**Hand-over note: folding camera drone with searchlight**

I visited a brand that sells online to police, fire and inspection crews. They want a folding quadcopter with a stabilised camera and a removable searchlight, 10,000 a year. It travels by parcel and then lives in a patrol car, and returns eat their margin.

What they need:

- **Packing:** folded, propellers on and light off, it goes into a case recess of 280 × 220 × 130 mm. Boxed, it should survive a 0.8 m drop.
- **Mass:** at most 1.35 kg ready to fly with the light.
- **Load:** it lifts a further 0.9 kg under the body.
- **Endurance:** 0.48 h of hover with the light on, drawing 170 W. Their chargers suit an 11.55 V nominal pack.
- **Camera:** one-inch, 20-megapixel sensor. It must look 80° to either side, straight down and 30° above level.
- **Light:** aimed by hand from level to 75° down, and fitted without tools. Their other modules use the same mount: two M3 screws 63 mm apart, with a USB Type-C shaped plug midway. The mount supplies 35 W.
- **Safety:** it senses obstacles ahead, behind, to both sides, above and below.
- **Field care:** propellers change by hand, and one of the wrong hand must not fit. Their workshop, which can solder, must be able to change an arm.
- **Climate:** air up to 35 °C.

They can pay us €1,100 for each aircraft with its light and one battery.

On our side: we make small moulded and metal assemblies. We lay up no composites, and in our filled plastics an edge under 0.7 mm doesn't fill reliably.

# The design

## What the note adds up to

170 W for 0.48 h is 81.6 Wh. Three 8.5 Ah pouch cells in series hold 11.55 V × 8.5 Ah = 98.2 Wh and weigh 3 × 127 = 381 g. That leaves 16.6 Wh, or 17%, to land on; 7.1 Ah cells would hold 82.0 Wh and leave next to nothing. I stay under 100 Wh, above which the pack's parcel falls under the full dangerous-goods rules. The price is 66 g, 3 g of it for the taller lid, and a pack that stands 7 mm above the shell in front of it. The light takes 2.4 A (28 W) and the electronics about 15 W, so the rotors may use 127 W.

I budget 1,253 g with the light. With the load that is 2.15 kg, or 5.3 N a rotor. The structure is sized for 10 N a rotor.

## Large propellers, small recess

A fixed frame needs no hinges, but four discs side by side in 280 × 220 mm can be little over 110 mm across. Hover power at a given thrust goes as 1/diameter, so they would need about 267/110 = 2.4 times the power of 267 mm propellers: about 300 W. The arms must fold.

Arms folding at one level would have to lie side by side. That moves the outer pair out by a 29 mm motor pod, and the folded width grows from 190 to about 248 mm. I put the front arms high and the rear arms low instead. The front arms' lowest line is at 65 mm and the rear arms' highest at 46 mm, so they pass. Each turns 110°. The rear pair folds first, because the front legs sweep through its open position.

The price is overlap: front and rear rotors are 234 mm apart, so their discs overlap by 33 mm in plan, 53 mm apart in height. This costs some lift.

## A hinge that stays open

A rotor's reaction tries to fold its arm with 0.15 N m. A latch would need a hand at every arm, so a sprung face cam snaps each arm against steel stops. About 90 N on a flank rising 3.1 mm per radian gives 0.28 N m before friction.

Thrust also bends the hinge: 10 N × 154 mm over the 18 mm between the flange's spigot and the top of a front pin is 85 N. It pushes the two front pin tops together, so a steel strut joins them.

The cost aim decides that all four arms use one hinge cartridge, with one set of tools.

## Rotors and propellers

The motors drive directly; a reducer would add mass and wear. Each shaft runs in two 4 × 9 × 4 mm ball bearings.

Propellers go on with a push and a twist. One hand's lugs are too wide for the wrong lock ring, the other's too long. The blades fold on rivets. Their trailing edge is 0.7 mm, our moulding limit, and I accept the lost efficiency.

| Axis | Needs | Has |
|---|---|---|
| Rotor, with load | 0.15 N m × 5.3/9 N = 0.088 N m | 0.09 steady, 0.16 peak |
| Arm fold | 0.15 N m | 0.28 N m, steel stops |
| Camera yaw | 0.12 kg at 25 mm, 200°/s in 0.1 s: 3 mN m | 25 mN m peak, two bearings |
| Camera roll | 0.085 kg at 20 mm, the same: 1 mN m | 25 mN m peak, two bearings |
| Camera pitch | 15 kg mm², 300°/s in 0.05 s: 2 mN m | 12 mN m peak, motor bearing and idler |
| Light tilt | 0.077 kg × 9.81 × 26 mm = 20 mN m | 90 mN m of friction |

Cable drag and any imbalance in the gimbal come on top and need testing.

## Steady pictures, true distances

The gimbal hangs on four silicone dampers of 0.7 N/mm. With about 0.13 kg it bounces at √(2,800/0.13)/2π = 23 Hz, well below the rotors' 73 Hz in hover. All three axes have hard stops.

Six pairs of small cameras watch the surroundings. Bonded straight into the skin, a pair would be turned out of line when the skin bends. Five pairs therefore sit in flat aluminium brackets held at the middle, with 0.3 mm or more round each lens. The top pair has a ribbed frame in the shell.

## Pieces and how they are made

| Pieces | Material | Process | What it asks of the shape |
|---|---|---|---|
| Shells, frame, battery case, saddle | PC-ABS | injection moulding | 1.1–1.3 mm walls, draft; slides in frame and tray |
| Light's housing | PC | injection moulding | slides for the air slots |
| Arms, hubs, blades | 30% glass-filled nylon | injection moulding | arms open below, closed by a bonded strip |
| Hinge sleeve, flange, cam | stainless 420 | metal injection moulding, hardened | bores of sleeve and flange ground |
| Yoke, yaw arm, camera housing, board sinks | aluminium A380 | die casting | draft, drilled holes |
| Brackets, gimbal plates | aluminium 5052 | stamping | flat; only the carrier is bent |
| Motor base and bell | aluminium 6061 | turning | bearing seat bored in one chucking |
| Motor shaft, hinge pin | stainless 304 | cold heading, ground | collar or head upset from wire |

Carbon arms would be lighter and stiffer, but we lay up none. At 40,000 a year of each hinge part, moulded steel avoids milling splines and cams, which serves the price.

Wound stators, magnet rings, gimbal motors, bearings, cells, camera module, sensors, fans, connectors and screws are bought.

## Heat and wires

A blower draws air through the belly over the processor's sink and then the motor drivers' sink. Two 20 mm fans cool the light.

Three motor wires and a lamp pair run through each arm and round its hinge sleeve. They are soldered under the drive board, since plugs for 15 A would be bulky. Narrow flat cables run through the gimbal's hollow shafts.

## Assembly and service

1. Build the motors, then the arms with their wires, then the hinges.
2. Fit the drive board and arms, solder the arm wires through the open belly and coat their joints.
3. Add the main board and cooler, the tail, gimbal, nose and upper shell.
4. Plug in the remaining leads and close the belly.
5. Twist on the propellers, slide in the battery and screw on the light.

To change an arm, the belly cover, cooler and main board come off, its wires are unsoldered and two hinge screws undone. A front arm also needs the upper shell and the strut off.

## Check against the note

The changes I ask for below are still missing from the model that follows, and all of them hold up its release.

- **Recess:** it fits as modelled, at about 245 × 190 × 116 mm in 280 × 220 × 130 mm; to be checked again with the larger motors.
- **Boxed drop:** to be tested. Nothing on the aircraft locks the gimbal in transit, so a foam insert in the carton must hold it, which is still to be drawn.
- **Mass:** 1,253 g as modelled, which is within the limit; the changes below add to it and have 97 g between them, so it has to be summed again with them.
- **0.9 kg load:** not met. Thrust is enough, 21.1 N against 4 × 9 N, but a long hover is to be tested: steady torque has at most 2% in hand, and less where the discs overlap or if the load hangs off-centre. It is strapped on, as there is no fitting for it. The belly is 22 mm above the ground, so a thicker load needs a stand or a line, and it may blind the lower sensors. It needs motors with more steady torque at the current their drivers can hold, and a load fitting on the frame that keeps the lower sensors and the blower's inlet clear; the motors' size and the fitting's shape and place have to be worked out.
- **0.48 h at 170 W:** met by the sum, 98.2 − 81.6 = 16.6 Wh being left to land on; that it hovers on 170 W is to be tested. At 1,253 g, or 3.07 N a rotor, four ideal discs of 0.056 m² take 4 × 3.07^1.5/√(2 × 1.2 × 0.056) = 59 W, so propellers, motors and drivers must together turn 46% of their 127 W into lift. Heavier motors will ask for more.
- **11.55 V:** met, 3 × 3.85 V. Whether their chargers' plug suits the pack's socket is to be asked.
- **Camera:** met for sensor and angles; the bought module is one-inch and 20 megapixel, with ±100° of yaw and pitch from 135° down to 45° up. Looking sideways, it has a front leg and the propeller above it in the picture. The buyer must say whether that will do; if not, the front arms and legs have to move.
- **Light:** met; 0 to 90° by hand, where 75° is asked, on two thumbscrews.
- **Module mount:** met; M3 at 63 mm with the socket midway. 35 W is 3.0 A, behind a 5 A fuse.
- **Obstacles:** a pair looks in each of six directions; detection is to be tested, above all upward, where the light hides what lies more than about 30° ahead of straight up and the front of the battery may stand in the view. The free view has to be worked out, and the top pair moved if it is too narrow.
- **Propellers:** met; by hand, and 3.6 mm wide lugs don't enter a 3.0 mm slot, nor 15.8 mm long ones a 14.1 mm slot.
- **Arm change:** met, with soldering; the new joints need coating too, and the brace asked for below must unscrew to free a front arm.
- **35 °C:** to be tested. I estimate the light's sink at up to 36 K over the air, so 71 °C; dimming starts at 75 °C. The heat of cells and boards has to be worked out too.
- **€1,100:** not costed, which must be done before release. The common hinge, flat brackets and moulded arms serve it.
- **10,000 a year:** the processes suit it; capacity is to be checked.

Other weak spots: the vents are open, so this is no aircraft for rain. A shower in flight could short it and bring it down, so the boards are to be coated with acrylic lacquer and, as plugs and battery contacts stay bare, the manual must tell crews to land at the first drops. I have yet to ask the buyer if that is enough; otherwise vents and contacts need shielding. I estimate that a 33 N pull by hand on an open front arm puts 75 MPa into the upper shell, which is too much for PC-ABS; this must be tested first. A metal brace must carry the pull from the pin tops into the middle frame; its size and the frame's stress have to be worked out. The battery is glued shut and is replaced whole. The camera's two flat cables have like plugs and must not be crossed, so they need marks, which the model lacks.

design.py (build123d, millimetres) builds the pieces and their assembly, and ends with product, the parts list, where each made piece names the folder of its shop programs. Its other words: bodies: what moves as one, the first standing still; joins: how the copies of a body hold; joints: a tree, each at 0 in the pose drawn; stops: copies that meet at the end of a range; followers: pushed along until they touch; springs: their two ends; cables: drawn only; order: each copy with the way it comes from, and how far; show: about six seconds of the product at work; yearly: how many are made in a year; spec: the ratings, loads, sizes and flows of such a product; drives: what moves each axis; tools: tool points with their payload; balances: it walks, flies, swims or balances. Part 1 of 4:

FILE: design.py
"""Folding camera quadcopter with a three-axis gimbal and a twin spotlight. The nose points to -y; the aircraft's left is +x."""
import functools
import math
from bisect import bisect
from itertools import accumulate

from build123d import *


# ---------------------------------------------------------------- sizes
WALL, GLUE_GAP = 1.3, 0.05
BOSS_D, PILOT_D, CLEAR_D, WELL_D = 4.8, 1.6, 2.3, 4.4  # for the 2 mm thread-forming screws
HARD_PILOT = 0.1  # pilots in polycarbonate and filled nylon are this much wider

# Fuselage. Rows are (station, half width, height from the seam); outlines are fractions of a row.
SEAM, BELLY_SEAM, DECK, BAY_FLOOR = 78, 29.15, 60, 61.2
CROWN = [(1, 0), (0.982, 0.25), (0.925, 0.49), (0.82, 0.67), (0.66, 0.79), (0.45, 0.895), (0.23, 0.972), (0, 1)]
CHIN = [(1, 0), (0.99, 0.26), (0.958, 0.53), (0.88, 0.79), (0.77, 0.925), (0.56, 0.985), (0.28, 0.998), (0, 1)]
BACK = [(1, 0), (0.98, 0.3), (0.955, 0.6), (0.925, 0.77), (0.85, 0.858), (0.62, 0.915), (0.31, 0.98), (0, 1)]
HEAD_TOP = [(-16, 12, 2.8), (-15.6, 23, 5.6), (-14.6, 32, 8.2), (-12.6, 37.6, 10.4), (-8, 40.8, 13.4), (0, 42.3, 16.2), (15, 43.3, 18.2),
            (35, 44.4, 19), (52, 45.2, 19), (59, 45.2, 18.8), (64, 43.6, 18), (67, 40.5, 16.5), (68.5, 35, 14), (69.2, 26, 10)]
HEAD_BOTTOM = [(y, half, deep) for (y, half, _), deep in zip(HEAD_TOP, (2.8, 6.4, 9.2, 11, 12.1, 12.7, 13.4, 14.6, 15.2, 15.2, 14.4, 13, 11, 8))]
WAIST, WAIST_DRAFT, BAY_HALF, WAIST_FRONT, TAIL = 29, 0.6, 27.2, 41, 196
SPINE = [(37, 20, 17), (39, 24, 21.5), (46, 27, 25), (60, 28.7, 28), (72, WAIST, 29.2), (82, WAIST, 29.5)]
SPINE_END = 80
BELLY = [(41.5, 26.2, 2.4), (43.5, 28.3, 3.2), (50, 28.5, 4), (70, 28.5, 5.8), (100, 28.5, 7.15), (186, 28.5, 7.15), (193, 28.5, 5.6), (195.5, 28.2, 2.8)]
UPPER_LUG = [(27.7, 9.3, 9), (29.5, 9.1, 6.2), (31, 9, 5), (35, 8.6, 4.6), (39, 7.6, 4.3), (42, 5, 3.4), (43.6, 1.5, 1.5)]
LOWER_LUG = [(16, 9.3, 6.9), (28, 9.2, 6.9), (35, 8.8, 6.3), (39, 7.8, 5.6), (42, 5.3, 4.4), (43.8, 1.8, 2)]
RECESS_D, GIMBAL_BAY_D, GIMBAL_BAY_Y, GIMBAL_BAY_FRONT = 76, 64, 13, -9  # they leave the gimbal room to swing on its dampers
EYE_X, EYE_Y, EYE_D, SEAT = 30.4, -14.6, 7, 2.6  # stereo lenses; SEAT is the wall that a vision camera looks through
EYE_BODY, EYE_POCKET, EYE_FLANGE = 8, 1.5, (10, 3.7, 4.5)  # a square hole clocks each camera, and its back plate (height, depths behind the shoulder) seats it
# A stereo pair is bonded in a metal bracket that is held at its middle only, and its lenses stand free in the skin, whose bending then cannot turn one against the other
BRACKET_THICK, BRACKET_END, BRACKET_BAR, EYE_PLAY = 1.5, 5.6, 3.6, 0.3
BROW, BLEND_R = (19.5, 16, 1.8), 3.5  # the facet along the nose strip's top (half widths, height), and the blend of chin and waist
STRIP_TOP, STRIP_CHIN, STRIP_BOTTOM, STRIP_END, NOSE_R = 84.7, 79.3, 69.8, 37.9, 200
SIDE_EYES, SIDE_EYE_Z, TOP_EYE, TOP_EYE_Z = (92, 134), 53.5, (16, 56), 102.4
DOWN_EYES, DOWN_EYE_Z, TAIL_EYE, SIDE_EYE_X = (61, 156), 26.6, (14, 52), WAIST - SEAT - 0.3
SONAR, LANDING_LIGHT, BELLY_FLOOR = (7.5, 169), (12, 183), 22
both = lambda *spots: [(s * x, y) for x, y in spots for s in (1, -1)]
SHELL_SCREWS, BELLY_SCREWS = both((35.5, 5), (37.3, 41)), both((20.5, 61), (20.5, 186))
# At each belly screw: its collar's bore (across, along) and its hole. One rear collar is round and locates the cover; the other three are slots, which take up the mouldings' shrinkage
COLLAR_BORES, BELLY_HOLES = [(4.6, 5), (4.6, 5), (4.5, 4.5), (4.8, 4.5)], (2.6, 2.6, CLEAR_D, CLEAR_D)
GIMBAL_SCREWS, PLUG_SCREWS = both((34.5, 16), (34.5, 30)), both((19, 75))
NOSE_SCREWS, TAIL_SCREWS, DOWN_SCREWS, DOWN_THICK = both((6, 82)), both((3, TAIL_EYE[1])), both((20.8, 102.5), (20.8, 114.5)), 2  # of the brackets
MAIN_SCREWS, DRIVE_SCREWS, GNSS_SCREWS = both((21, 78), (21, 148)), both((14.5, 88), (14.5, 158)), [*both((8, 26)), (0, 73.5)]
RAIL_TABS, RAIL_HALF, RAIL_TOP = (104, 156), 26.8, 63
SIDE_VENTS = (64, 84)  # ahead of the drive board: the fan's air leaves the processor's fins, turns up behind the main board and comes forward through the drive sink
USB_Y, CARD_Y, SOCKET_MOUTH, CARD_MOUTH, CARD_SOCKET = 113, 113, 26.9, 24.6, (11.4, 12, 1.4)

# Boards: (x half, y from, y to, underside, thickness)
MAIN_BOARD, DRIVE_BOARD, GNSS_BOARD, PACK_BOARD = (25.5, 64.5, 153, 37, 1.2), (18.5, 84, 162, 49, 1.6), (11.5, 19, 77, 88, 1.0), (20.5, 90, 152, 108.1, 1.0)
MAIN_TONGUE, SINK_Y, STACK_Y = (16, 162), (73, 153), 149.5  # the main board runs out past both ends of its sink; STACK_Y is its plug to the drive board
COMPASS_BOARD, COMPASS_THICK, COMPASS_Z, COMPASS_ARM = (4.4, 14), 0.8, 10.5, 1  # in the toe of the right front leg, 170 mm from the nearest battery lead
SOC_Y, SOC_SIDE, SOC_HIGH, SINK_TOP, SINK_BASE, FAN_Y, FAN_SIDE, FAN_HIGH, IMU_Y = 126, 15, 1.4, 35, 33.4, 90, 30, 7, 100
FAN_SCREWS = [(12, FAN_Y - 12), (-12, FAN_Y + 12)]
DRIVE_SINK, DRIVE_SINK_Y, DRIVE_FIN_TOP, FET_X, DRIVE_PAD_THICK = (52.4, 53.9), (96, 150), 59.2, 11.3, 1.25  # its plate lies on a soft pad over each row of MOSFETs
PATCH_Y, PORT_Y, RADIO_Y = 61, 24.5, 136
PORT_HIGH, PORT_DEPTH, PORT_SHELL = 7.4, 6.2, 6.65  # USB Type-C: the plug's 6.65 shell enters 6.2

# Arms: hinge place, motor place, barrel foot, motor seat, pod bottom, lean of the rotor, way it folds
FOLD = 110
FRONT = dict(hinge=(37, 58), motor=(180, 0), foot=71, seat=87.8, pod=74.4, cant=1.5, way=1)
REAR = dict(hinge=(35, 165), motor=(177, 234), foot=29.3, seat=34.3, pod=21.2, cant=4, way=-1)
for arm in (FRONT, REAR):
    arm["length"] = math.dist(arm["hinge"], arm["motor"])
    arm["angle"] = math.degrees(math.atan2(arm["motor"][1] - arm["hinge"][1], arm["motor"][0] - arm["hinge"][0]))
# Ridge and keel lines of the beams: (station, height, radius)
ARM_HALF, ARM_ROUND, ARM_WALL, ARM_DRAFT = 5.5, 3.8, 1.05, 0.8
FRONT["ridge"] = [(0, 85.3, 0), (10.5, 85.3, 4), (15, 88.8, 10), (125, 90.2, 25), (135.5, 87.7, 12), (148, 87.5, 0)]
REAR["ridge"] = [(0, 43.6, 0), (10.5, 43.6, 3), (14, 46, 8), (134, 40.9, 16), (142.5, 34.8, 4), (152, 34.1, 0)]
FRONT["keel"] = [(-20, 71, 0), (15, 71, 4), (19.5, 65.2, 5), (123, 69.4, 20), (134, 73, 6)]
REAR["keel"] = [(-20, 29.3, 0), (14.5, 29.3, 3.6), (17, 23.2, 2), (118, 20.3, 100), (137, 20.8, 6)]
BARREL_D, BARREL_HIGH, BARREL_ROOF = 16, 14.6, 11.5
POD_D, POD_DECK, POD_TAIL, LEG_SCREW_Y, FLANGE_THICK = 28.7, 1.6, 18.5, 10.1, 1.4

# Fold cartridge, from the barrel's foot
SLEEVE_D, SLEEVE_FOOT, SLEEVE_TONGUE, WEB = 10.9, 3.2, (13, 1.8), (12.2, 13.4)  # a steel sleeve; its foot fills the barrel's mouth, and its tongue the beam's
BORE_D, MOUTH_D, JOURNAL_TOP, SPLINES = 8.4, 9.4, 1.3, (3.1, 2, 2)  # widths of three opposite pairs: the wide pair, in line with the lobes, clocks the cam
PIN_D, PIN_SEAT_D, PIN_HEAD_D, PIN_TOP, PIN_PRESS, HINGE_SHIM = 4, 3.5, 7.6, 17.1, 0.015, 0.3
PLATE_TOP, PLATE_BOTTOM, FLANGE_HOLES, SPIGOT_D, SPIGOT_LONG = -0.15, -1.65, [(-15.5, 4), (-15.5, -4)], 5.2, 2.4
STOP_HALF, STOP_TOP, STOP_R = 16, 1.6, (5.7, 6.9)
CAM_D, CAM_RISE, CAM_TOP, CAM_FLANK, CAM_BODY, CAM_GATE_FLAT = 7.6, 1.3, 21.5, 24, 2.2, 4.35
CAM_LIFT = CAM_RISE * (1 - (FOLD / 2 - 2 * CAM_TOP) / CAM_FLANK)  # at either stop the cam stands halfway, 12 degrees, up its flank
FOLLOWER_FACE = PLATE_TOP + CAM_LIFT + CAM_RISE
FOLD_SPRING = dict(wire=1.4, outer=8, active_coils=2.25, free_length=9.7, fitted_length=round(WEB[0] - FOLLOWER_FACE - CAM_BODY, 2))  # 91 N on greased 46 degree flanks hold 0.4 N m
BRIDGE_Z, BRIDGE_R = FRONT["foot"] + BARREL_HIGH + 0.15, 3.3  # a strut between the heads of the front pins, which thrust pushes together

# Legs and lamps
LEG_TOP, LEG_TOE, FOOT_TOP, FOOT_TOE = (1.6, 16, 11), (-8.4, 10.4, 7.6), (0, 14, 10), (-1.3, 10.8, 8)  # centre, length, width
LEG_LEAN = math.degrees(math.atan2(LEG_TOP[0] - LEG_TOE[0], FRONT["pod"] - FLANGE_THICK))
LENS, LAMP_Z, LAMP_FACE, FOOT_LAMP = (7.4, 6, 2.2), 72.6, 14.8, (10.4, 15.1)

# Rotor drive, from the motor seat
CAN_D, CAN_BOTTOM, CAN_SHOULDER, CAN_TOP, CAN_BORE, CAN_CEILING = 28.7, 0.9, 11.5, 12.6, 27, 10
BASE_D, BASE_THICK, TUBE_D, TUBE_TOP, MOTOR_PCD, LEAD_HOLE = 24, 2.6, 11, 9.2, 17, (-9, 3.6)
BEARING_D, BEARING_WIDE, SHAFT_D, BEARING_Z = 9, 4, 4, (-2.6, 4.6)  # ball bearing 684
STATOR_D, STACK, SHAFT_ENDS, COLLAR_D, SHIM = 23.5, (2.2, 8.2), (-4.6, 22.8), 5.4, 0.3
VENT_PCD, VENT_D, VENTS = 21, 3.2, (30, 90, 150, 210, 270, 330)
LOCK_D, LOCK_SKIRT, LOCK_LID, LOCK_TOP, LOCK_SCREW_R, LOCK_BOSS_D = 19.3, 14.1, 15.7, 16.8, 7.2, 4.6
NECK_D, HUB_FOOT, HUB_PLATES, BLADE_PIN_R, HUB_END_R = 8.4, 14.3, (18.7, 20.3, 23.8, 25.8), 8.3, 3.8
LUGS = {1: (3.6, 6.8), -1: (2.6, 7.9)}  # width and reach by hand: the one is too wide, the other too long for the wrong lock ring
LOCK_TWIST = {hand: 90 - math.degrees(math.asin((LOCK_BOSS_D + wide + 0.1) / 2 / LOCK_SCREW_R)) for hand, (wide, _) in LUGS.items()}
LOCK_CATCH = 0.6  # the hub is pushed down this far to twist on or off; it can go 1.2, until the plunger's brim meets the bell
PROP_SPRING = dict(wire=0.5, outer=5.2, active_coils=2, free_length=6.4, fitted_length=4)
PLUNGER_D, PLUNGER_BRIM_D, PLUNGER_WALL = 6.4, 9.5, 0.5  # its brim is wider than the lock ring's hole, and keeps the spring when the propeller is off
PLUNGER_TOP = CAN_TOP + PROP_SPRING["fitted_length"] + PLUNGER_WALL
ROOT_THICK, BLADE_PIN_D, RIVET_D, RIVET_SINK, RIVET_WASHER, BLADE_FOLD, BLADE_STOP = 3.4, 3, 2, 0.5, 0.3, 88, 22
# Blade rows of the 267 mm propeller: (radius, leading edge, trailing edge, their heights, thickness in the middle, at the nose and at the tail)
BLADE = [(9.3, 3.2, -3.5, 0, 0, 3.2, 2.8, 2.8), (12.5, 3.4, -3.9, 0.1, -0.2, 3.1, 2.3, 2.1), (16.5, 4.6, -7, 1, -3.6, 3, 1.4, 1), (22, 7.2, -12.5, 1.7, -7.4, 2.6, 0.9, 0.8),
         (32, 9.2, -16, 2, -8.2, 2.2, 0.7, 0.7), (50, 9.3, -15.6, 2.1, -6.4, 1.9, 0.7, 0.7), (75, 8.1, -13.6, 2.1, -3.9, 1.6, 0.7, 0.7), (100, 6.1, -11.4, 2, -1.9, 1.35, 0.7, 0.7),
         (120, 3.5, -9.6, 1.8, -0.3, 1.15, 0.7, 0.7), (129, 0.7, -8.4, 1.8, 0.5, 1, 0.7, 0.7), (133.3, -3.3, -7.2, 1.7, 1.1, 0.9, 0.7, 0.7)]
# The nose is rounded; the trailing edge is 0.7, the thinnest that fills in this nylon
ROTOR_ANGLES, ROTOR_HANDS = (44, -44, 9, -17), (-1, 1, 1, -1)  # front left, front right, rear left, rear right; 1 turns anticlockwise

# Gimbal
YAW_Y, PITCH_Y, CAMERA_Z = 12, 4, 38
GIMBAL_PLATE_Z, CARRIER_Z, SHEET, DAMPERS, DAMPER_HOLE = 71.5, 78, 1, both((18, 0), (18, 25)), 6.5
DAMPER_WALL, DAMPER_BULGE = 0.6, 4.5  # thin bulbs of Shore 30 silicone, 0.7 N/mm each: the gimbal bounces at 23 Hz
PANCAKE_D, PANCAKE_HIGH, PANCAKE_R, PANCAKE_BORE = 22, 8, 6, 4  # yaw and roll motors
PANCAKE_HOLES = [(PANCAKE_R * math.cos(math.radians(a)), PANCAKE_R * math.sin(math.radians(a))) for a in (45, 135, 225, 315)]
YAW_RIB_FROM, YAW_COVER, COVER_SCREWS = 23, (31, 52.3), both((4.2, 28.7))  # the cover runs from this y down to this z, short of the cable's hole
YAW_ARM_HALF, YAW_ARM_UNDER, YOKE_BACK, YOKE_THICK, YOKE_HALF, YOKE_HIGH = 8.2, 68, 33.5, 2, 18.5, 7
ROLL_FACE = YOKE_BACK + YOKE_THICK + PANCAKE_HIGH
CUP_D, CUP_FLOOR, CUP_END, CAP_FACE, CUP_BORE, PITCH_SHAFT_D = 20.5, 20.2, 24.7, 25.7, 17.8, 5
CAMERA_WIDE, CAMERA_HIGH, CAMERA_FRONT, CAMERA_SEAM, CAMERA_BACK, CAMERA_WALL = 36.5, 35.3, -18, 9, 24, 1.25
CAMERA_SCREWS = [(x, CAMERA_Z + z) for x, z in both((12, 12), (12, -12))]
FILTER_D, GLASS_D, TRUNNION_WALL, TRUNNION_SEAT_D, CAMERA_TAP = 25.8, 22, 14.4, 4.02, 4.2
YOKE_FLAT = CAMERA_Z + 10.3  # takes the gate
IDLER_FACE, FLEX_X, YAW_ARM_FLEX = 23, (12.3, 22.6), 50.6  # the idler bearing's outer face, and the holes of the flat cable
IDLER_FLANGE, IDLER_SHIM = (10.3, 1), 0.8  # ball bearing F684; its flange, the trunnion's head and the shim set the camera's side position
FLEX_HOLE = 3.2  # the narrowest hole on the way of the camera's cables, whose bare tails are 3 wide
YAW_RANGE, ROLL_RANGE, PITCH_RANGE = (-100, 100), (-45, 45), (-135, 45)
PEG_D, PEG_R, PEG_END, PITCH_PIN_D, PITCH_PIN_R = 2.8, 16, 43.1, 1.5, 7.4  # hard stops: two pegs on the yoke for roll, a pin in a slot for pitch
YAW_PIN_D, YAW_PIN_R, YAW_PIN_LONG, YAW_TAB, YAW_TAB_RADIUS = 2, 12.9, 8, (3, 73.8), 1  # for yaw, a pin on the arm and two tabs (width, lower end) bent down from the carrier

# Battery
PACK_FRONT, PACK_SEAM, PACK_FLOOR, TRAY_HALF, PACK_WALL, BRIM_TOP = 80.3, 78.2, 61.3, 25.5, 1.1, 79.6
PACK = [(78, WAIST, 36.3), (120, WAIST, 36.3), (150, WAIST, 36), (180, WAIST, 34.8), (192, WAIST, 33), (199, WAIST, 30)]
PACK_BACK = [(1, 0), (0.98, 0.435), (0.955, 0.677), (0.925, 0.814), (0.85, 0.885), (0.62, 0.931), (0.31, 0.984), (0, 1)]  # the spine's back on higher sides
CELL, CELL_FRONT, BUTTON_Y, GAUGE_Y = (48, 87, 13.9), 89.6, 144, 132
SOCKET_HALF, SOCKET_NOSE, SOCKET_BACK, SOCKET_WALL_TOP = 15.1, 14, 87.3, 76  # the socket drops into a walled pocket of the tray
PACK_PEGS, PACK_RESTS, PACK_PEG_D, KEY_SEAT, KEY_D, PIPE_D, SWITCH_HIGH = both((13, 147)), both((17.5, 113)), 2.4, 112.3, 7, 1.4, 1.5
LATCH_Y, LATCH_X, LATCH_TRAVEL, HOOK, LATCH_SPRING_Z, LATCH_RIB = 184, (22.6, 24.38), 1.6, (5.6, 72, 76, 28.5), 78.4, 13
LATCH_SPRING = dict(wire=0.5, outer=4.8, active_coils=6, free_length=12.3, fitted_length=round(LATCH_X[0] - LATCH_RIB, 2))
LATCH_BUTTON_Z, LATCH_PLATE, STEM_D, CONTACT_Z, BLADE_PITCH = 82.85, (70.5, 86), 3.2, 68, 2.6

# Spotlight
THUMB_X, PAD_Z, EAR_TOP, KNOB_D, KNOB_HIGH = 31.5, 93, 96, 8.6, 9.2
SADDLE_Y, ARCH_TOP, ARCH_R, BLOCK_HALF, BLOCK_FRONT, BLOCK_TOP = (14, 35), 105.2, 58, 10.2, -4.8, 106.8
TILT_Y, TILT_Z, POST_HALF, CHEEK, POST_FOOT, POST_SCREWS = -2.6, 109.3, 1.5, (2.1, 3.4), (100.2, 101.6), both((5.6, -1.2), (5.6, 6))
TILT_BORE = 1.98  # the post's slit eye grips the 2 mm pin with 0.06 N m, and the washers add 0.03
LAMP_WIDE, LAMP_HIGH, LAMP_CENTRE, LAMP_FRONT, LAMP_SEAM, LAMP_BACK, NECK_BOTTOM = 66, 36.4, 132.6, -12, -6, 32, 111.5
BEZEL, BEAM_X, BEAM_D, LAMP_PLATE, LED_BOARD_Y, LED_BOARD_THICK = 1.2, 15.3, 26.2, -9.6, 4.4, 1.6
LAMP_SINK_THICK, LAMP_SINK_R = 2, 15.9
FIN_BASE, FIN_THICK, FIN_PITCH, FIN_HIGH, FIN_LONG, FIN_COUNT = 1.5, 0.4, 1.5, 14, 25, 14  # a skived pack behind each LED
LAMP_FAN, LAMP_FAN_X, LAMP_FAN_HOLES = (20, 6), 14.6, 16  # two fans blow through the fins
GASKET, THROAT_R = (11, 0.6), 4.2  # the white ring that centres each reflector and lifts it off the LED's leads
LAMP_SCREWS, FORK_SCREWS, FORK_TAB = [(0, LAMP_CENTRE + 11), (0, LAMP_CENTRE - 9)], both((4, 116.4)), (-5.1, -3.6)


# ---------------------------------------------------------------- features
def tan(degrees):
    return math.tan(math.radians(degrees))


def polar(r, degrees):
    return r * math.cos(math.radians(degrees)), r * math.sin(math.radians(degrees))


def across(axis, at):
    """The sketch plane square to an axis: its points are (x, y), (x, z) or (y, z)."""
    return {"z": Plane.XY.offset(at), "y": Plane.XZ.offset(-at), "x": Plane.YZ.offset(at)}[axis]


def outline(points, plane=Plane.XY, inset=0.0):
    """A sketch through corners (u, v) or (u, v, radius), drawn in by inset."""
    spots, radii = [Vector(p[0], p[1]) for p in points], [p[2] if len(p) > 2 else 0 for p in points]
    sense = math.copysign(1, sum(a.cross(b).Z for a, b in zip(spots, spots[1:] + spots[:1])))
    corners = []
    for k, (p, r) in enumerate(zip(spots, radii)):
        a, b = (p - spots[k - 1]).normalized(), (spots[(k + 1) % len(spots)] - p).normalized()
        p += Vector(-a.Y - b.Y, a.X + b.X) * (sense * inset / (1 + a.dot(b)))
        r = r and max(r - inset * math.copysign(1, a.cross(b).Z) * sense, 0.1)
        half = math.acos(max(-1, min(1, a.dot(b)))) / 2
        corners.append((p - a * r * math.tan(half), p + (b - a).normalized() * r * (1 / math.cos(half) - 1), p + b * r * math.tan(half)) if r else (p,))
    edges = []
    for corner, following in zip(corners, corners[1:] + corners[:1]):
        edges += [Edge.make_three_point_arc(*corner)] if len(corner) == 3 else []
        edges += [Edge.make_line(corner[-1], following[0])] if (corner[-1] - following[0]).length > 1e-6 else []
    return plane * Face(Wire(edges))


def oblong(wide, long, r=0.0, at=(0, 0)):
    return [(at[0] + i * wide / 2, at[1] + j * long / 2, r) for i, j in ((-1, -1), (1, -1), (1, 1), (-1, 1))]


def mirrored(half):
    """A whole outline from its +u half."""
    return [*half, *((-p[0], *p[1:]) for p in reversed(half) if p[0])]


def tiers(points, levels, axis="z"):
    """An outline lofted through (level, inset) pairs."""
    return Solid.make_loft([outline(points, across(axis, at), inset).outer_wire() for at, inset in levels], ruled=True)


def pad(points, start, end, draft=0.0, axis="z", inset=0.0):
    """An outline extruded from start to end, narrowing by its draft."""
    if draft:
        return tiers(points, [(start, inset), (end, inset + abs(end - start) * tan(draft))], axis)
    return Solid.extrude(outline(points, across(axis, start), inset), across(axis, end).origin - across(axis, start).origin)


def block(x0, x1, y0, y1, z0, z1):
    return Solid.make_box(abs(x1 - x0), abs(y1 - y0), abs(z1 - z0), Plane((min(x0, x1), min(y0, y1), min(z0, z1))))


def post(d, start, end, at=(0, 0), draft=0.0, axis="z"):
    """A round boss or hole of diameter d at start, narrowing by its draft."""
    foot, tip = (across(axis, level).from_local_coords(tuple(at)) for level in (start, end))
    plane, high = Plane(foot, z_dir=tip - foot), abs(end - start)
    return Solid.make_cone(d / 2, d / 2 - high * tan(draft), high, plane) if draft else Solid.make_cylinder(d / 2, high, plane)


def pilot(mouth, end, at, axis="z", wider=0.0):
    """The cored hole for a 2 mm thread-forming screw."""
    return post(PILOT_D + 0.12 + wider, mouth, end, at, 1, axis)


def turned(profile):
    """A solid of revolution about z through corners (r, z) or (r, z, radius)."""
    return Solid.revolve(outline(profile, Plane.XZ), 360, Axis.Z)


def sector(r, half, z):
    return Wire([Edge.make_line((0, 0, z), (*polar(r, -half), z)), Edge.make_three_point_arc(*((*polar(r, a), z) for a in (-half, 0, half))), Edge.make_line((*polar(r, half), z), (0, 0, z))])


def rib(start, end, thick):
    """The outline of a rib between two places."""
    a, b = Vector(*start), Vector(*end)
    side = (b - a).normalized().cross(Vector(0, 0, thick / 2))
    return [(p.X, p.Y) for p in (a + side, b + side, b - side, a - side)]


def fold_sector(half, outside, inside, z, high):
    """Part of a ring, centred on -x: a stop, or the notch that it runs in."""
    return Rot(0, 0, 180) * Solid.extrude(Face(sector(outside, half, z)), (0, 0, high)) - post(2 * inside, z - 1, z + high + 1)


def cut(*tools):
    add(list(tools), mode=Mode.SUBTRACT)


def other_side(shape):
    return shape.mirror(Plane.YZ)


def pair(*shapes):
    return [s for shape in shapes for s in (shape, other_side(shape))]


def between(rows, station):
    """The row at a station, on curves that pass through the given rows and never overshoot them."""
    rates = [[(v - u) / (b[0] - a[0]) for u, v in zip(a, b)] for a, b in zip(rows, rows[1:])]
    slopes = [rates[0], *([2 * p * q / (p + q) if p * q > 0 else 0 for p, q in zip(a, b)] for a, b in zip(rates, rates[1:])), rates[-1]]
    k = min(max(bisect([r[0] for r in rows], station) - 1, 0), len(rows) - 2)
    h = rows[k + 1][0] - rows[k][0]
    t = min(max((station - rows[k][0]) / h, 0), 1)
    return [(1 + 2 * t) * (1 - t) ** 2 * a + t * (1 - t) ** 2 * h * p + t * t * (3 - 2 * t) * b + t * t * (t - 1) * h * q for a, b, p, q in zip(rows[k], rows[k + 1], slopes[k], slopes[k + 1])]


def stations(rows, count, wall=0.0):
    """Rows at even steps along the surface, drawn in by a wall."""
    first, last = rows[0][0] + wall, rows[-1][0] - wall
    fine = [between(rows, first + (last - first) * (1 - math.cos(math.pi * k / 200)) / 2) for k in range(201)]
    if wall:
        near = lambda s: [(between(rows, s + wall * math.sin(t)), wall * math.cos(t)) for t in (math.radians(a) for a in range(-90, 91, 10))]
        fine = [[r[0], *(min(n[i] - inward for n, inward in around) for i in (1, 2))] for r in fine for around in [near(r[0])]]
    run = [0, *accumulate(math.dist(a[:3], b[:3]) for a, b in zip(fine, fine[1:]))]
    spots = [(min(bisect(run, s := run[-1] * k / (count - 1)), 200), s) for k in range(count)]
    return [[u + (v - u) * (s - run[i - 1]) / (run[i] - run[i - 1]) for u, v in zip(fine[i - 1], fine[i])] for i, s in spots]


def hull(rows, shape, seam, side, wall=0.0, axis="y", centre=0.0, count=24):
    """A smooth half body above (side 1) or below (-1) its seam. With a wall: the room inside it, which reaches past the seam."""
    sections = []
    for at, half, high in stations(rows, count, wall):
        spot = lambda u, v: across(axis, at).from_local_coords((centre + u, seam + side * v))
        points = [spot(u * half, v * high) for u, v in mirrored(shape)]
        rim = [points[-1], *([spot(-half - 0.06, -2), spot(half + 0.06, -2)] if wall else []), points[0]]
        sections.append(Wire([Edge.make_spline(points, parameters=list(range(len(points)))), *(Edge.make_line(a, b) for a, b in zip(rim, rim[1:]))]))
    return Solid.make_loft(sections)


# ---------------------------------------------------------------- where the arms, motors and propellers stand
ARMS = [(FRONT, 1), (FRONT, -1), (REAR, 1), (REAR, -1)]
ARM_NAMES = ["front left", "front right", "rear left", "rear right"]


def hinge_at(arm, side, turn=0.0):
    angle = arm["angle"] + arm["way"] * turn
    return Location((side * arm["hinge"][0], arm["hinge"][1], 0), angle if side > 0 else 180 - angle)


def seat_of(arm):
    return Pos(arm["length"], 0, arm["seat"]) * Rot(0, arm["cant"], 0)


def point(place, x=0.0, y=0.0, z=0.0):
    return [round(v, 3) for v in (place * Pos(x, y, z)).position]


AT_ARM = [hinge_at(arm, side) for arm, side in ARMS]
AT_POD = [place * Pos(arm["length"], 0, 0) for place, (arm, _) in zip(AT_ARM, ARMS)]
AT_BARREL = [place * Pos(0, 0, arm["foot"]) for place, (arm, _) in zip(AT_ARM, ARMS)]
AT_FLANGE = [hinge_at(arm, side, FOLD / 2) * Pos(0, 0, arm["foot"]) for arm, side in ARMS]
AT_MOTOR = [place * seat_of(arm) for place, (arm, _) in zip(AT_ARM, ARMS)]
AT_HUB = [motor * Rot(0, 0, angle - place.orientation.Z) for motor, place, angle in zip(AT_MOTOR, AT_ARM, ROTOR_ANGLES)]
AT_BELL = [hub * Rot(0, 0, hand * LOCK_TWIST[hand]) for hub, hand in zip(AT_HUB, ROTOR_HANDS)]
AT_BLADE = [hub * Rot(0, 0, a) * Pos(BLADE_PIN_R, 0, sum(HUB_PLATES[1:3]) / 2) for hub in AT_HUB for a in (0, 180)]
FLANGE_SCREWS = [point(place, x, y)[:2] for place in AT_FLANGE for x, y in FLANGE_HOLES]
MOTOR_HOLES = [polar(MOTOR_PCD / 2, a) for a in (0, 120, 240)]


# ---------------------------------------------------------------- fuselage
@functools.cache
def head(side, wall=0.0):
    return hull(HEAD_TOP, CROWN, SEAM, 1, wall, count=36) if side > 0 else hull(HEAD_BOTTOM, CHIN, SEAM, -1, wall, count=36)


def spine(wall=0.0):
    return hull([*SPINE[:-1], (SPINE[-1][0] + wall, *SPINE[-1][1:])], BACK, SEAM, 1, wall, count=16) & pad(oblong(100, 2 * SPINE_END), SEAM - 3, 115, 1, inset=wall)


def strip_outline(centre=STRIP_CHIN):
    return mirrored([(STRIP_END, STRIP_TOP, 6.6), (STRIP_END, STRIP_BOTTOM, 8), (23.4, STRIP_BOTTOM, 3), (13.7, centre, 4)])


def nose_window(centre=STRIP_CHIN):
    return pad(strip_outline(centre), -19, -9, axis="y", inset=-GLUE_GAP)


def arm_slot(start, end):
    """The room that the left front arm sweeps."""
    (x, y), place = FRONT["hinge"], AT_ARM[0]
    corners = [point(place, -8.6, -6.1)[:2], point(place, 13, -6.1)[:2], (x + 13, y + 14), (x - 6.2, y + 14), (x - 6.2, y + 3)]
    return pad(corners, start, end, 1) + post(BARREL_D + 1.2, start, end, (x, y), 1)


BRIDGE = oblong(2 * (FRONT["hinge"][0] + BRIDGE_R), 2 * BRIDGE_R, BRIDGE_R - 0.3, (0, FRONT["hinge"][1]))
BRIDGE_HOLES = [(p, PIN_D + 0.05) for p in both(FRONT["hinge"])]


def make_hinge_bridge():
    return flat_piece(BRIDGE, BRIDGE_HOLES, BRIDGE_Z, SHEET)


def upper_room(wall=WALL):
    return head(1, wall) + spine(wall)


def tongue_room():
    return pad(mirrored([(17, SEAM - 3), (17, STRIP_CHIN + 1)]), -19, -9, axis="y")


def eye_pocket(at, play=GLUE_GAP):
    return oblong(EYE_BODY + 2 * play, EYE_BODY + 2 * play, 1, at)


def stereo_bar(x, z, rise=0.0):
    """The outline of a bracket for the cameras at x and -x, whose middle stands higher by rise."""
    end, bar = BRACKET_END, BRACKET_BAR
    return mirrored([(x - 9, z + rise - bar, 2), (x - end, z - end, 1), (x + end, z - end, 2), (x + end, z + end, 2), (x - end, z + end, 1), (x - 9, z + rise + bar, 2)])


def bracket_holes(eyes, screws=()):
    return [*((p, eye_pocket(p)) for p in eyes), *((p, CLEAR_D) for p in screws)]


# Outline and holes of each; nose and tail in (x, z), the sides about their own middle, the down pair's ladder round fan and fins in (x, y)
SIDE_MIDDLE, SIDE_HALF, SIDE_NOTCH = sum(SIDE_EYES) / 2, (SIDE_EYES[1] - SIDE_EYES[0]) / 2, (0.8, BRACKET_BAR - 1.5)
NOSE_BRACKET = stereo_bar(EYE_X, SEAM, NOSE_SCREWS[0][1] - SEAM), bracket_holes(both((EYE_X, SEAM)), NOSE_SCREWS)
TAIL_BRACKET = stereo_bar(*TAIL_EYE), bracket_holes(both(TAIL_EYE), TAIL_SCREWS)
SIDE_BRACKET = mirrored([*stereo_bar(SIDE_HALF, 0)[:6], (SIDE_NOTCH[0], BRACKET_BAR, 0.5), (*SIDE_NOTCH, 0.5)]), bracket_holes(both((SIDE_HALF, 0)))
DOWN_BRACKET = (mirrored([(6.2, DOWN_EYES[0] - 6.2, 2), (6.2, 66, 3), (22, 70, 5), (22, 94, 6), (24.2, 98, 6), (24.2, 119, 6), (22, 123, 6), (22, 151, 5), (6.2, 155, 3), (6.2, DOWN_EYES[1] + 6.2, 2)]),
                [*bracket_holes([(0, y) for y in DOWN_EYES], DOWN_SCREWS), ((0, 110.5), oblong(35.2, 74, 2.5, (0, 110.5)))])
NOSE_BRACKET_BACK, DOWN_BRACKET_Z = EYE_Y + SEAT + EYE_FLANGE[1], DOWN_EYE_Z + EYE_FLANGE[1] - DOWN_THICK
SIDE_BRACKET_BACK = SIDE_EYE_X - EYE_FLANGE[1]


def make_nose_bracket():
    return flat_piece(*NOSE_BRACKET, 0, BRACKET_THICK)


def make_tail_bracket():
    return flat_piece(*TAIL_BRACKET, 0, BRACKET_THICK)


def make_side_bracket():
    return flat_piece(*SIDE_BRACKET, 0, BRACKET_THICK)


def make_down_bracket():
    return flat_piece(*DOWN_BRACKET, DOWN_BRACKET_Z, DOWN_THICK)


def eye_frame(x, at):
    """Outlines of the ribbed frame that ties the cameras at x and -x to each other, and of its hollow."""
    return oblong(2 * x + EYE_BODY + 2.4, EYE_BODY + 2.4, 1.6, (0, at)), oblong(2 * x - EYE_BODY - 2.4, EYE_BODY, 0.8, (0, at))


def make_upper_shell():
    roof, seat, (frame, hollow) = ROOF, TOP_EYE_Z - SEAT, eye_frame(*TOP_EYE)
    gnss_top = GNSS_BOARD[3] + GNSS_BOARD[4]
    bosses = [*(post(BOSS_D - 0.05, SEAM - 3, 110, p, -1) for p in SHELL_SCREWS), *(post(BOSS_D - 0.6, gnss_top, 110, p, -1) for p in GNSS_SCREWS),
              *(post(7.4, PAD_Z - 7, 110, p, -1) for p in both((THUMB_X, PORT_Y))), *(post(7.4, BRIDGE_Z + SHEET + 0.05, 110, p, -1) for p in both(FRONT["hinge"])),
              pad(frame, seat - EYE_POCKET, 110, -0.6) - pad(hollow, seat - EYE_POCKET - 1, 111, 0.6)]
    with BuildPart() as shell:
        add([head(1), spine(), *(post(7, PAD_Z, PAD_Z - 4.5, p, -1) for p in both((THUMB_X, PORT_Y)))])
        cut(upper_room().cut(*bosses))
        add([post(BOSS_D - 0.1, SEAM + 0.5, SEAM - 0.8, p) for p in SHELL_SCREWS])  # spigots that locate it on the frame
        cut(nose_window(), tongue_room(), *pair(arm_slot(SEAM - 1, roof)))
        cut(*(pilot(SEAM - 1, SEAM + 7, p) for p in SHELL_SCREWS), *(pilot(gnss_top - 1, gnss_top + 6.5, p) for p in GNSS_SCREWS),
            *(post(PIN_D + 0.05, roof, FRONT["foot"] + PIN_TOP + 0.15, p) for p in both(FRONT["hinge"])), *(post(3.92, PAD_Z + 1, PAD_Z - 5.8, p) for p in both((THUMB_X, PORT_Y))),
            *(post(EYE_D + 0.1, TOP_EYE_Z - SEAT - 1, 110, p, -1) for p in both(TOP_EYE)), pad(oblong(10, 4.4, 2, (0, PORT_Y)), 92, 100))
        cut(*(pad(eye_pocket(p), seat - EYE_POCKET - 1, seat) for p in both(TOP_EYE)))
    return shell.part


def recess(grow=0.0, draft=WAIST_DRAFT):
    return post(RECESS_D + 2 * grow, DECK + 5 if draft > 0 else BAY_FLOOR - 1, 15 if draft > 0 else 85, (0, YAW_Y), -abs(draft))


def waist_plan(half=WAIST, front=WAIST_FRONT, rear=TAIL, r=2.5):
    return mirrored([(half, front, r), (half, rear)])


def gimbal_bay():
    return post(GIMBAL_BAY_D, 58, 69, (0, GIMBAL_BAY_Y), 1) & block(-40, 40, GIMBAL_BAY_FRONT, 50, 58, 69)


def bay_room(shrink=0.0):
    return pad(waist_plan(BAY_HALF + shrink, WAIST_FRONT + 1.8 - shrink, TAIL + 4, 0.8), BAY_FLOOR - shrink, SEAM + 2, -WAIST_DRAFT) - recess(1.7 - shrink, -WAIST_DRAFT)


def rail_windows():
    return pair(*(pad(oblong(2.6, 9, 0, (25.7, y)), DECK - 1, RAIL_TOP + 0.2, 0.6) for y in RAIL_TABS))


def hanging_bosses():
    """(place, lower end) of the hollow posts under the deck."""
    return [*((p, BELLY_SEAM) for p in [*BELLY_SCREWS, *FLANGE_SCREWS[4:]]), *((p, MAIN_BOARD[3] + MAIN_BOARD[4]) for p in MAIN_SCREWS), *((p, DRIVE_SINK[1]) for p in DRIVE_SCREWS)]


SHELF, LUG_UNDER, ROOF = FRONT["foot"] + PLATE_BOTTOM, REAR["foot"] + BARREL_HIGH + 0.2, FRONT["foot"] + BARREL_HIGH + 0.3


@functools.cache
def frame_rooms():
    """The hollows over and under the deck, less the bosses that stand in them."""
    shelf, (x, y), stop = SHELF, PLUG_SCREWS[0], TRAY_Y[0] + 0.15
    standing = [*(post(7, SEAM + 3, 55, p, -1) for p in SHELL_SCREWS), *(post(BOSS_D, GIMBAL_PLATE_Z, 55, p, -1) for p in GIMBAL_SCREWS),
                *(post(BOSS_D, shelf, 55, p, -1) for p in FLANGE_SCREWS[:4]), *(post(9, shelf, 55, p, -1) for p in both(FRONT["hinge"])),
                *pair(*(pad(rib(a, b, 1.1), shelf - 0.3, 55, -0.6) for a, b in (FLANGE_SCREWS[:2], (min(FLANGE_SCREWS[:2]), FRONT["hinge"])))),
                *(post(BOSS_D, CONTACT_Z - 1, 55, p, -1) for p in PLUG_SCREWS),
                *pair(pad([(16, stop - 1.2), (x - 0.55, stop - 1.2), (x - 0.55, y), (x + 0.55, y), (x + 0.55, stop - 1.2), (WAIST, stop - 1.2), (WAIST, stop), (16, stop)], BAY_FLOOR + 3.8, 55, -0.6)),  # the pack's end stop
                *(pad(oblong(4, 8, 0, (s * 27.9, y)), RAIL_TOP + 1.6, 55, -0.6) for y in RAIL_TABS for s in (1, -1))]
    near, far = sorted(FLANGE_SCREWS[4:6])
    hanging = [*(post(BOSS_D - 0.4, end, DECK + 1, p, -1) for p, end in hanging_bosses()),
               *pair(pad([(near[0] + 1.2, near[1] - 0.6), (far[0] + 0.6, far[1] - 1.7), (WAIST, far[1] - 1.7), (WAIST, far[1] + 1.5), (far[0] - 1, far[1] + 1.5), (near[0] - 1.2, near[1] + 0.6)], BELLY_SEAM + 1, DECK + 1, -0.6)),
               *pair(*(pad(rib((SIDE_BRACKET_BACK + BRACKET_THICK + 0.14, SIDE_MIDDLE + v), (WAIST, SIDE_MIDDLE + v), 1.1), SIDE_EYE_Z - BRACKET_BAR, DECK + 1, -0.6) for v in (-3, 3)),  # a side bracket is bonded on these ribs
                     pad(rib((SIDE_BRACKET_BACK, SIDE_MIDDLE), (WAIST, SIDE_MIDDLE), 2 * SIDE_NOTCH[0] - 0.2), SIDE_EYE_Z + SIDE_NOTCH[1] + 0.4, DECK + 1, -0.6))]  # and located by this one
    lower_room = pad(waist_plan(BAY_HALF - 0.05, WAIST_FRONT + 1.9, TAIL + 4, 0.8), DECK, BELLY_SEAM - 1, -WAIST_DRAFT) - post(RECESS_D + 3.6, DECK + 1, 20, (0, YAW_Y), WAIST_DRAFT)
    return (head(-1, WALL) + bay_room()).cut(*standing), lower_room.cut(*hanging)


def spigot_hole(seat, at):
    return post(SPIGOT_D + 0.16, seat + 1, seat - SPIGOT_LONG - 0.15, at)


def chin_blend():
    hollow = pad([(WAIST - 1.5, 58), (WAIST - 0.7, 58), (WAIST + 0.1, 63, BLEND_R), (WAIST + 6, 65), (WAIST - 1.5, 65)], WAIST_FRONT, 70, axis="y")
    return hollow & pad([(WAIST - 1.4, WAIST_FRONT + 0.3), (WAIST + 5.5, WAIST_FRONT + 3, 3), (WAIST + 5.5, 61, 3), (WAIST - 1.4, 65.5)], 66, 57, 1)

def make_middle_frame():
    shelf, lug = SHELF, LUG_UNDER
    with BuildPart() as frame:
        add(pad(waist_plan(), SEAM, BELLY_SEAM, WAIST_DRAFT) - recess() - block(-40, 40, 30, 62, 66, 80))
        add([head(-1), *pair(hull(UPPER_LUG, CHIN, lug, 1, axis="x", centre=REAR["hinge"][1], count=10)), *pair(chin_blend())])
        cut(*frame_rooms())
        add(block(-12, 12, TAIL - 2, TAIL, DECK, BAY_FLOOR))  # the lip that the battery slides in over
        add(pad(mirrored([(14.6, SEAM - 0.5), (14.6, STRIP_CHIN)]), HEAD_TOP[0][0] + 0.05, HEAD_TOP[0][0] + WALL, axis="y"))  # the tongue under the nose strip
        cut(nose_window(), gimbal_bay(), *pair(arm_slot(SEAM + 1, FRONT["foot"] - 0.2)), *(post(MOUTH_D + 0.6, shelf, shelf + 3, p) for p in both(FRONT["hinge"])))
        cut(*pair(pad([(REAR["hinge"][1] + s * w, z) for s, w, z in ((-1, 9.2, BELLY_SEAM - 1), (1, 8.6, BELLY_SEAM - 1), (1, 8.4, lug), (-1, 9, lug))], 26.6, 30, axis="x")),
            *(post(PIN_D + 0.05, lug - 1, REAR["foot"] + PIN_TOP + 0.15, p) for p in both(REAR["hinge"])), *(spigot_hole(shelf, p) for p in both(FRONT["hinge"])),
            pad(oblong(30, 13, 4, (0, 62)), DECK - 1, BAY_FLOOR + 1), *rail_windows())
        cut(*(post(CLEAR_D, SEAM - 4, SEAM + 1, p) for p in SHELL_SCREWS), *(post(WELL_D, SEAM - 2.4, 60, p, -1) for p in SHELL_SCREWS), *(post(BOSS_D + 0.1, SEAM - 0.8, SEAM + 1, p) for p in SHELL_SCREWS),
            *(pilot(GIMBAL_PLATE_Z + 1, GIMBAL_PLATE_Z - 4.5, p) for p in GIMBAL_SCREWS), *(pilot(shelf + 1, shelf - 5.2, p) for p in FLANGE_SCREWS[:4]),
            *(pilot(CONTACT_Z, BAY_FLOOR, p) for p in PLUG_SCREWS), *(pilot(end - 1, end + 8, p) for p, end in hanging_bosses()),
            *(post(2.4, end + 7, BAY_FLOOR + 0.5, p, -1) for p, end in hanging_bosses()))
        # Side windows: vision cameras, cooling slots, latch catches, USB-C socket and microSD slot
        cut(*pair(*(post(EYE_D + 2 * EYE_PLAY, 26.5, WAIST + 1, (y, SIDE_EYE_Z), axis="x") for y in SIDE_EYES),
                  *(pad([(y, 46), (y + 2.2, 46), (y + 5.2, 56), (y + 3, 56)], 26.5, WAIST + 1, axis="x") for y in range(SIDE_VENTS[0], SIDE_VENTS[1], 4)),
                  pad(oblong(HOOK[0] + 0.8, HOOK[2] - HOOK[1] + 0.4, 0, (LATCH_Y, (HOOK[1] + HOOK[2]) / 2)), 26.5, WAIST + 1, axis="x")),
            pad(oblong(12.6, 6.8, 2, (USB_Y, MAIN_BOARD[3] + 2.8)), 26.5, WAIST + 1, axis="x"), pad(oblong(16, 6.8, 2, (CARD_Y, MAIN_BOARD[3] + 2.2)), -26.5, -WAIST - 1, axis="x"))
    return frame.part


def belly(wall=0.0):
    lugs = pair(hull(LOWER_LUG, CHIN, BELLY_SEAM, -1, wall, "x", REAR["hinge"][1], 12))
    return hull(BELLY, CHIN, BELLY_SEAM, -1, wall, count=40).fuse(*lugs) - recess(wall)


def make_belly_cover():
    plate = REAR["foot"] + PLATE_BOTTOM
    seats = [*(post(7, BELLY_SEAM + 3, 15, p, -1) for p in BELLY_SCREWS), *(post(9, plate, 15, p, -1) for p in both(REAR["hinge"])),
             *pair(pad(rib((19, REAR["hinge"][1]), (42, REAR["hinge"][1]), 1.1), plate - 2, 15, -0.6)),
             *(post(10.4, DOWN_EYE_Z - 0.4, 15, (0, y), -1) for y in DOWN_EYES), *(post(BOSS_D - 0.4, DOWN_BRACKET_Z, 15, p, -1) for p in DOWN_SCREWS),
             post(FAN_SIDE - 1.4, SINK_BASE - FAN_HIGH - 0.3, 15, (0, FAN_Y), -1) - post(FAN_SIDE - 3.6, SINK_BASE - FAN_HIGH, 14, (0, FAN_Y), 1),  # the fan draws outside air only
             *(post(12.4, BELLY_FLOOR + SEAT, 15, p, -1) for p in both(SONAR)), *(post(8.4, BELLY_FLOOR + SEAT, 15, p, -1) for p in both(LANDING_LIGHT))]
    with BuildPart() as cover:
        add(belly())
        cut(belly(WALL).cut(*seats))
        add([pad(oblong(1.1, 12, 0, (s * 26.75, y)), BELLY_SEAM - 4, BELLY_SEAM + 1.6, 0.6) for s in (1, -1) for y in (100, 126)])  # tabs that locate it in the frame
        add([post(6.8, BELLY_SEAM, BELLY_SEAM + 1.5, p, 1) - pad(oblong(*bore, min(bore) / 2, p), BELLY_SEAM, BELLY_SEAM + 2, -1)
             for p, bore in zip(BELLY_SCREWS, COLLAR_BORES)])  # collars pass the rear hinges' side load to the frame's posts
        cut(*(pilot(DOWN_BRACKET_Z + 1, DOWN_BRACKET_Z - 4.6, p) for p in DOWN_SCREWS))
        cut(*(post(d, 20, 31, p) for p, d in zip(BELLY_SCREWS, BELLY_HOLES)), *(post(WELL_D, BELLY_SEAM - 1.5, 20, p, -1) for p in BELLY_SCREWS), *(spigot_hole(plate, p) for p in both(REAR["hinge"])),
            *(post(EYE_D + 1, 20, 30, (0, y)) for y in DOWN_EYES), *(post(10.1, 20, 30, p) for p in both(SONAR)), *(post(6.1, 20, 30, p) for p in both(LANDING_LIGHT)),
            *(pad(oblong(1.8, 2 * math.sqrt(12 ** 2 - x * x), 0.8, (x, FAN_Y)), 20, 27) for x in (-10.2, -6.8, -3.4, 0, 3.4, 6.8, 10.2)))
    return cover.part


def nose_face(back=0.0):
    return post(2 * (NOSE_R - back), 60, 95, (0, HEAD_TOP[0][0] + NOSE_R))


def make_nose_strip():
    with BuildPart() as strip:
        add((pad(strip_outline(STRIP_CHIN + GLUE_GAP), -19, -9.2, axis="y") & nose_face()) - nose_face(SEAT))
        add([post(13.2, EYE_Y + SEAT, EYE_Y, p, axis="y") for p in both((EYE_X, SEAM))])
        add([post(BOSS_D - 0.4, NOSE_BRACKET_BACK - BRACKET_THICK, EYE_Y, p, -1, "y") for p in NOSE_SCREWS])
        cut(*(pilot(NOSE_BRACKET_BACK, NOSE_BRACKET_BACK - 5.6, p, "y") for p in NOSE_SCREWS))
        cut(*(post(EYE_D + 2 * EYE_PLAY, -19, -9, p, axis="y") for p in both((EYE_X, SEAM))), *(post(12.2, -19, EYE_Y + 0.6, p, axis="y") for p in both((EYE_X, SEAM))),
            *(pad(eye_pocket(p, EYE_PLAY), EYE_Y + SEAT - EYE_PLAY, -8, axis="y") for p in both((EYE_X, SEAM))))
        wide, narrow, high = BROW
        cut(pad(mirrored([(narrow, STRIP_TOP - high, 2), (2 * wide - narrow, STRIP_TOP + high)]), -19, -9, axis="y") - nose_face(0.4))
    return strip.part


def make_lens_ring():
    with BuildPart() as ring:
        revolve(outline([(4.95, 0), (6.05, 0), (6.05, 1.6, 0.45), (4.95, 1.6, 0.45)], Plane.XZ), Axis.Z)
    return ring.part


TAIL_PANEL = mirrored([(BAY_HALF + 0.22, BELLY_SEAM + GLUE_GAP, 0.5), (BAY_HALF - 0.1, DECK - GLUE_GAP, 0.5)])
TAIL_FACE = TAIL - 0.6
TAIL_BRACKET_BACK = TAIL_FACE - SEAT - EYE_FLANGE[1]


def make_tail_panel():
    with BuildPart() as panel:
        add(pad(TAIL_PANEL, TAIL_FACE - 2.9, TAIL_FACE, axis="y"))
        cut(pad(TAIL_PANEL, TAIL_FACE - 3, TAIL_FACE - WALL, 2, "y", 1.2))
        add([post(BOSS_D - 0.4, TAIL_BRACKET_BACK + BRACKET_THICK, TAIL_FACE - 1, p, -1, "y") for p in TAIL_SCREWS])
        cut(*(pilot(TAIL_BRACKET_BACK, TAIL_BRACKET_BACK + 5.5, p, "y") for p in TAIL_SCREWS))
        cut(*(post(EYE_D + 2 * EYE_PLAY, TAIL - 5, TAIL, p, axis="y") for p in both(TAIL_EYE)), *(pad(oblong(19, 1.8, 0.8, p), TAIL - 5, TAIL, axis="y") for p in both((11.5, 38))))
    return panel.part


def make_heat_sink(drilled=True):
    half, (front, rear) = 18, SINK_Y
    plan = mirrored([(26, front + 1, 3), (26, front + 9, 3), (half, front + 9, 2), (half, rear - 9, 2), (26, rear - 9, 3), (26, rear - 1, 3)])
    with BuildPart() as sink:
        add(pad(plan, SINK_TOP, SINK_BASE, 2))
        add([*(post(5.4, SINK_TOP, MAIN_BOARD[3], p, 3) for p in MAIN_SCREWS), *(post(4.6, SINK_TOP, SINK_BASE + 3, p, 3) for p in FAN_SCREWS),
             *(pad(oblong(1.7, 39.5, 0.8, (x, 126.75)), SINK_BASE, 25.4, 2) for x in range(-16, 17, 4))])
        if drilled:
            cut(*(post(2.4, 30, 40, p) for p in MAIN_SCREWS), *(post(2, 30, 40, p) for p in FAN_SCREWS))
    return sink.part


def make_drive_sink(drilled=True):  # 4.5 W at 8 A a motor: with 75 cm2 more in the fan's air, the board stays 35 K over the day
    (under, top), (front, rear), (x, first), (_, last) = DRIVE_SINK, DRIVE_SINK_Y, DRIVE_SCREWS[0], DRIVE_SCREWS[-1]
    plan = mirrored([(x - 3, front, 1), (x - 3, first - 3, 2.8), (x + 3, first - 3, 2.8), (x + 3, last + 3, 2.8), (x - 3, last + 3, 2.8), (x - 3, rear, 1)])
    with BuildPart() as sink:
        add(pad(plan, under, top, 2))
        add([*(post(5.2, under, DRIVE_BOARD[3] + DRIVE_BOARD[4], p, 3) for p in DRIVE_SCREWS),
             *(pad(oblong(1.4, rear - front - 1, 0.65, (u, (front + rear) / 2)), top, DRIVE_FIN_TOP, 2) for u in range(-16, 17, 4))])
        if drilled:
            cut(*(post(2.4, under - 3, top + 1, p) for p in DRIVE_SCREWS))
    return sink.part


def beam(arm, wall=0.0):
    """The arm between barrel and pod, rounded along its ridge and flared into the pod; the keel line cuts it off below."""
    base, length, ridge = arm["foot"] - 14, arm["length"], arm["ridge"]
    side_view = pad([(-9, base - 9), (-9, ridge[0][1]), *ridge[1:-1], (length + 9, ridge[-1][1]), (length + 9, base - 9)], -9, 9, axis="y", inset=wall)
    plan = oblong(length - 10, 2 * (ARM_HALF - wall + 14 * tan(ARM_DRAFT)), 0, (length / 2 - 3, 0))
    bar = pad(plan, base - wall, base + 50, ARM_DRAFT) & side_view
    bar = bar.fillet(ARM_ROUND - wall, [e for e in bar.edges() if e.bounding_box().min.Z > base + 3 and abs(e.center().Y) > 2])
    flare = [(length - x, y, r) for y, x, r in mirrored([(2, 27, 0), (5.3, 17.5, 14), (10.2, 9.5, 0), (10.2, 5, 0)])]
    return bar + (pad(flare, base + 1 - wall, base + 50, ARM_DRAFT, inset=wall - 0.25) - seat_of(arm) * block(-40, 30, -30, 30, -0.2 - wall, 60))


def under_arm(arm, rise=0.0, step=True):
    """All that lies under the arm's keel line."""
    end, last = arm["length"] - POD_TAIL, arm["keel"][-1][1]
    tail = [(end, last), (end + 0.1, arm["pod"]), (end + 60, arm["pod"])] if step else [(end + 60, last)]
    return Solid.extrude(outline([(-20, -30), *arm["keel"], *tail, (end + 60, -30)], across("y", -40), -rise), (0, 80, 0))


def lamp_hood(grow=0.0):
    return oblong(10 + 2 * grow, 12.4 + 2 * grow, 4.8 + grow, (0, LAMP_Z + 0.2))


def arm_room(arm, wall=ARM_WALL):
    foot, pod = arm["foot"], (arm["length"], 0)
    ceiling = seat_of(arm) * block(-30, 30, -30, 30, -BASE_THICK - POD_DECK * wall / ARM_WALL, 20)
    return (beam(arm, wall) - (seat_of(arm) * post(BASE_D + 0.6 + 2 * wall, -BASE_THICK - POD_DECK * wall / ARM_WALL, 10, draft=-4))).fuse(
        post(BARREL_D - 2 * wall + 0.25, foot - 1, foot + BARREL_HIGH - 1.2 * wall, draft=ARM_DRAFT), post(POD_D - 2 * wall + 0.2, arm["pod"] - 1, arm["seat"], pod, 1) - ceiling)


def wire_window(arm):
    return oblong(5, 6.6, 1.2, (-3.5, arm["foot"] + 8))


def wire_windows(arm):
    return [pad(wire_window(arm), s * 9, s * 3.4, 1, "y") for s in (1, -1)]


def hood_notch():
    return pad(lamp_hood(0.15), FRONT["length"] + 11, FRONT["length"] + 16, axis="x")


def arm_shell(arm):
    foot, length, seat, pod = arm["foot"], arm["length"], seat_of(arm), arm["pod"]
    leg_screws = [(length, s * LEG_SCREW_Y) for s in (1, -1)]
    inside = [post(BARREL_D - 0.8, foot + BARREL_ROOF, foot + 20, draft=-1), *(pad(oblong(4.6, 7, 2.2, (x, y * 1.12)), pod + 2, pod + 20, -1) for x, y in leg_screws)]
    with BuildPart() as shell:
        add([beam(arm), post(BARREL_D + 0.1, foot - 0.5, foot + BARREL_HIGH, draft=1), post(POD_D + 0.2, pod - 0.5, arm["seat"] + 2, (length, 0), 1) - seat * block(-30, 30, -30, 30, 0, 9)])
        cut(arm_room(arm).cut(*inside), under_arm(arm))
        # The socket that the sleeve's top is bonded in, and the room for the pin's head
        cut(post(SLEEVE_D + 2 * GLUE_GAP, foot, foot + WEB[1], draft=0.6), post(8.6, foot + WEB[0], foot + 20), *wire_windows(arm))
        cut(seat * post(BASE_D + 0.3, -BASE_THICK, 0.9, draft=-4), post(8, pod, arm["seat"], point(seat, z=-3.4)[:2]), post(LEAD_HOLE[1] + 0.4, pod, arm["seat"], point(seat, LEAD_HOLE[0], 0, -3.4)[:2]),
            *(post(2.4, pod, arm["seat"], point(seat, x, y, -3.4)[:2]) for x, y in MOTOR_HOLES), *(post(PILOT_D + HARD_PILOT, pod, pod + 7.4, p) for p in leg_screws))
        if arm is FRONT:
            cut(hood_notch())
    return shell.part


def keel_slab(arm, inset=0.0):
    half, foot = ARM_HALF - ARM_WALL - GLUE_GAP, arm["foot"]
    ends = (SLEEVE_TONGUE[0] + 0.2, arm["length"] - POD_TAIL - 0.4)
    plan = oblong(ends[1] - ends[0] + 4 * inset, 2 * (half + 12 * tan(ARM_DRAFT) - inset), 0, (sum(ends) / 2, 0))
    return pad(plan, foot - 12, foot + 12, -ARM_DRAFT if inset else ARM_DRAFT)


def arm_keel(arm):
    with BuildPart() as keel:
        add(keel_slab(arm) & under_arm(arm, 2.8, False))
        cut(under_arm(arm, 0, False), keel_slab(arm, 1.25) - under_arm(arm, 1, False))
    return keel.part


def make_front_arm():
    return arm_shell(FRONT)


def make_rear_arm():
    return arm_shell(REAR)


def make_front_keel():
    return arm_keel(FRONT)


def make_rear_keel():
    return arm_keel(REAR)


def shank(top, toe, high, wall=0.0):
    """A tapered oval leg from the floor to a height."""
    def section(z):
        x, long, wide = (b + (a - b) * z / high for a, b in zip(top, toe))
        return outline(oblong(long, wide, wide / 2 - 0.7, (x, 0)), across("z", z), wall).outer_wire()
    return Solid.make_loft([section(1.4 * wall), section(high + (6 if wall else 0.5))], ruled=True)


def leg_flange(pod, draft):
    """The plate that shuts a pod, with two screw wells that also locate it and a web between them."""
    tail = pad([(-POD_TAIL + 0.25, -5.4, 1), (-9, -9.2), (-9, 9.2), (-POD_TAIL + 0.25, 5.4, 1)], pod, pod - FLANGE_THICK)
    return post(POD_D + 0.2, pod, pod - FLANGE_THICK).fuse(tail, pad(oblong(9, 2 * LEG_SCREW_Y, 2), pod - 0.5, pod + 1.2, draft), *(post(6.3, pod - 0.5, pod + 2, (0, s * LEG_SCREW_Y), draft) for s in (1, -1)))


def leg_holes(pod, draft):
    return [hole for s in (1, -1) for hole in (post(CLEAR_D, pod, pod + 3, (0, s * LEG_SCREW_Y)), post(4, pod + 0.7, pod - 2, (0, s * LEG_SCREW_Y), -draft))]


def lens_outline(grow=0.0, at=(0, 0)):
    return oblong(LENS[1] + 2 * grow, LENS[0] + 2 * grow, 2.8 + grow, at)
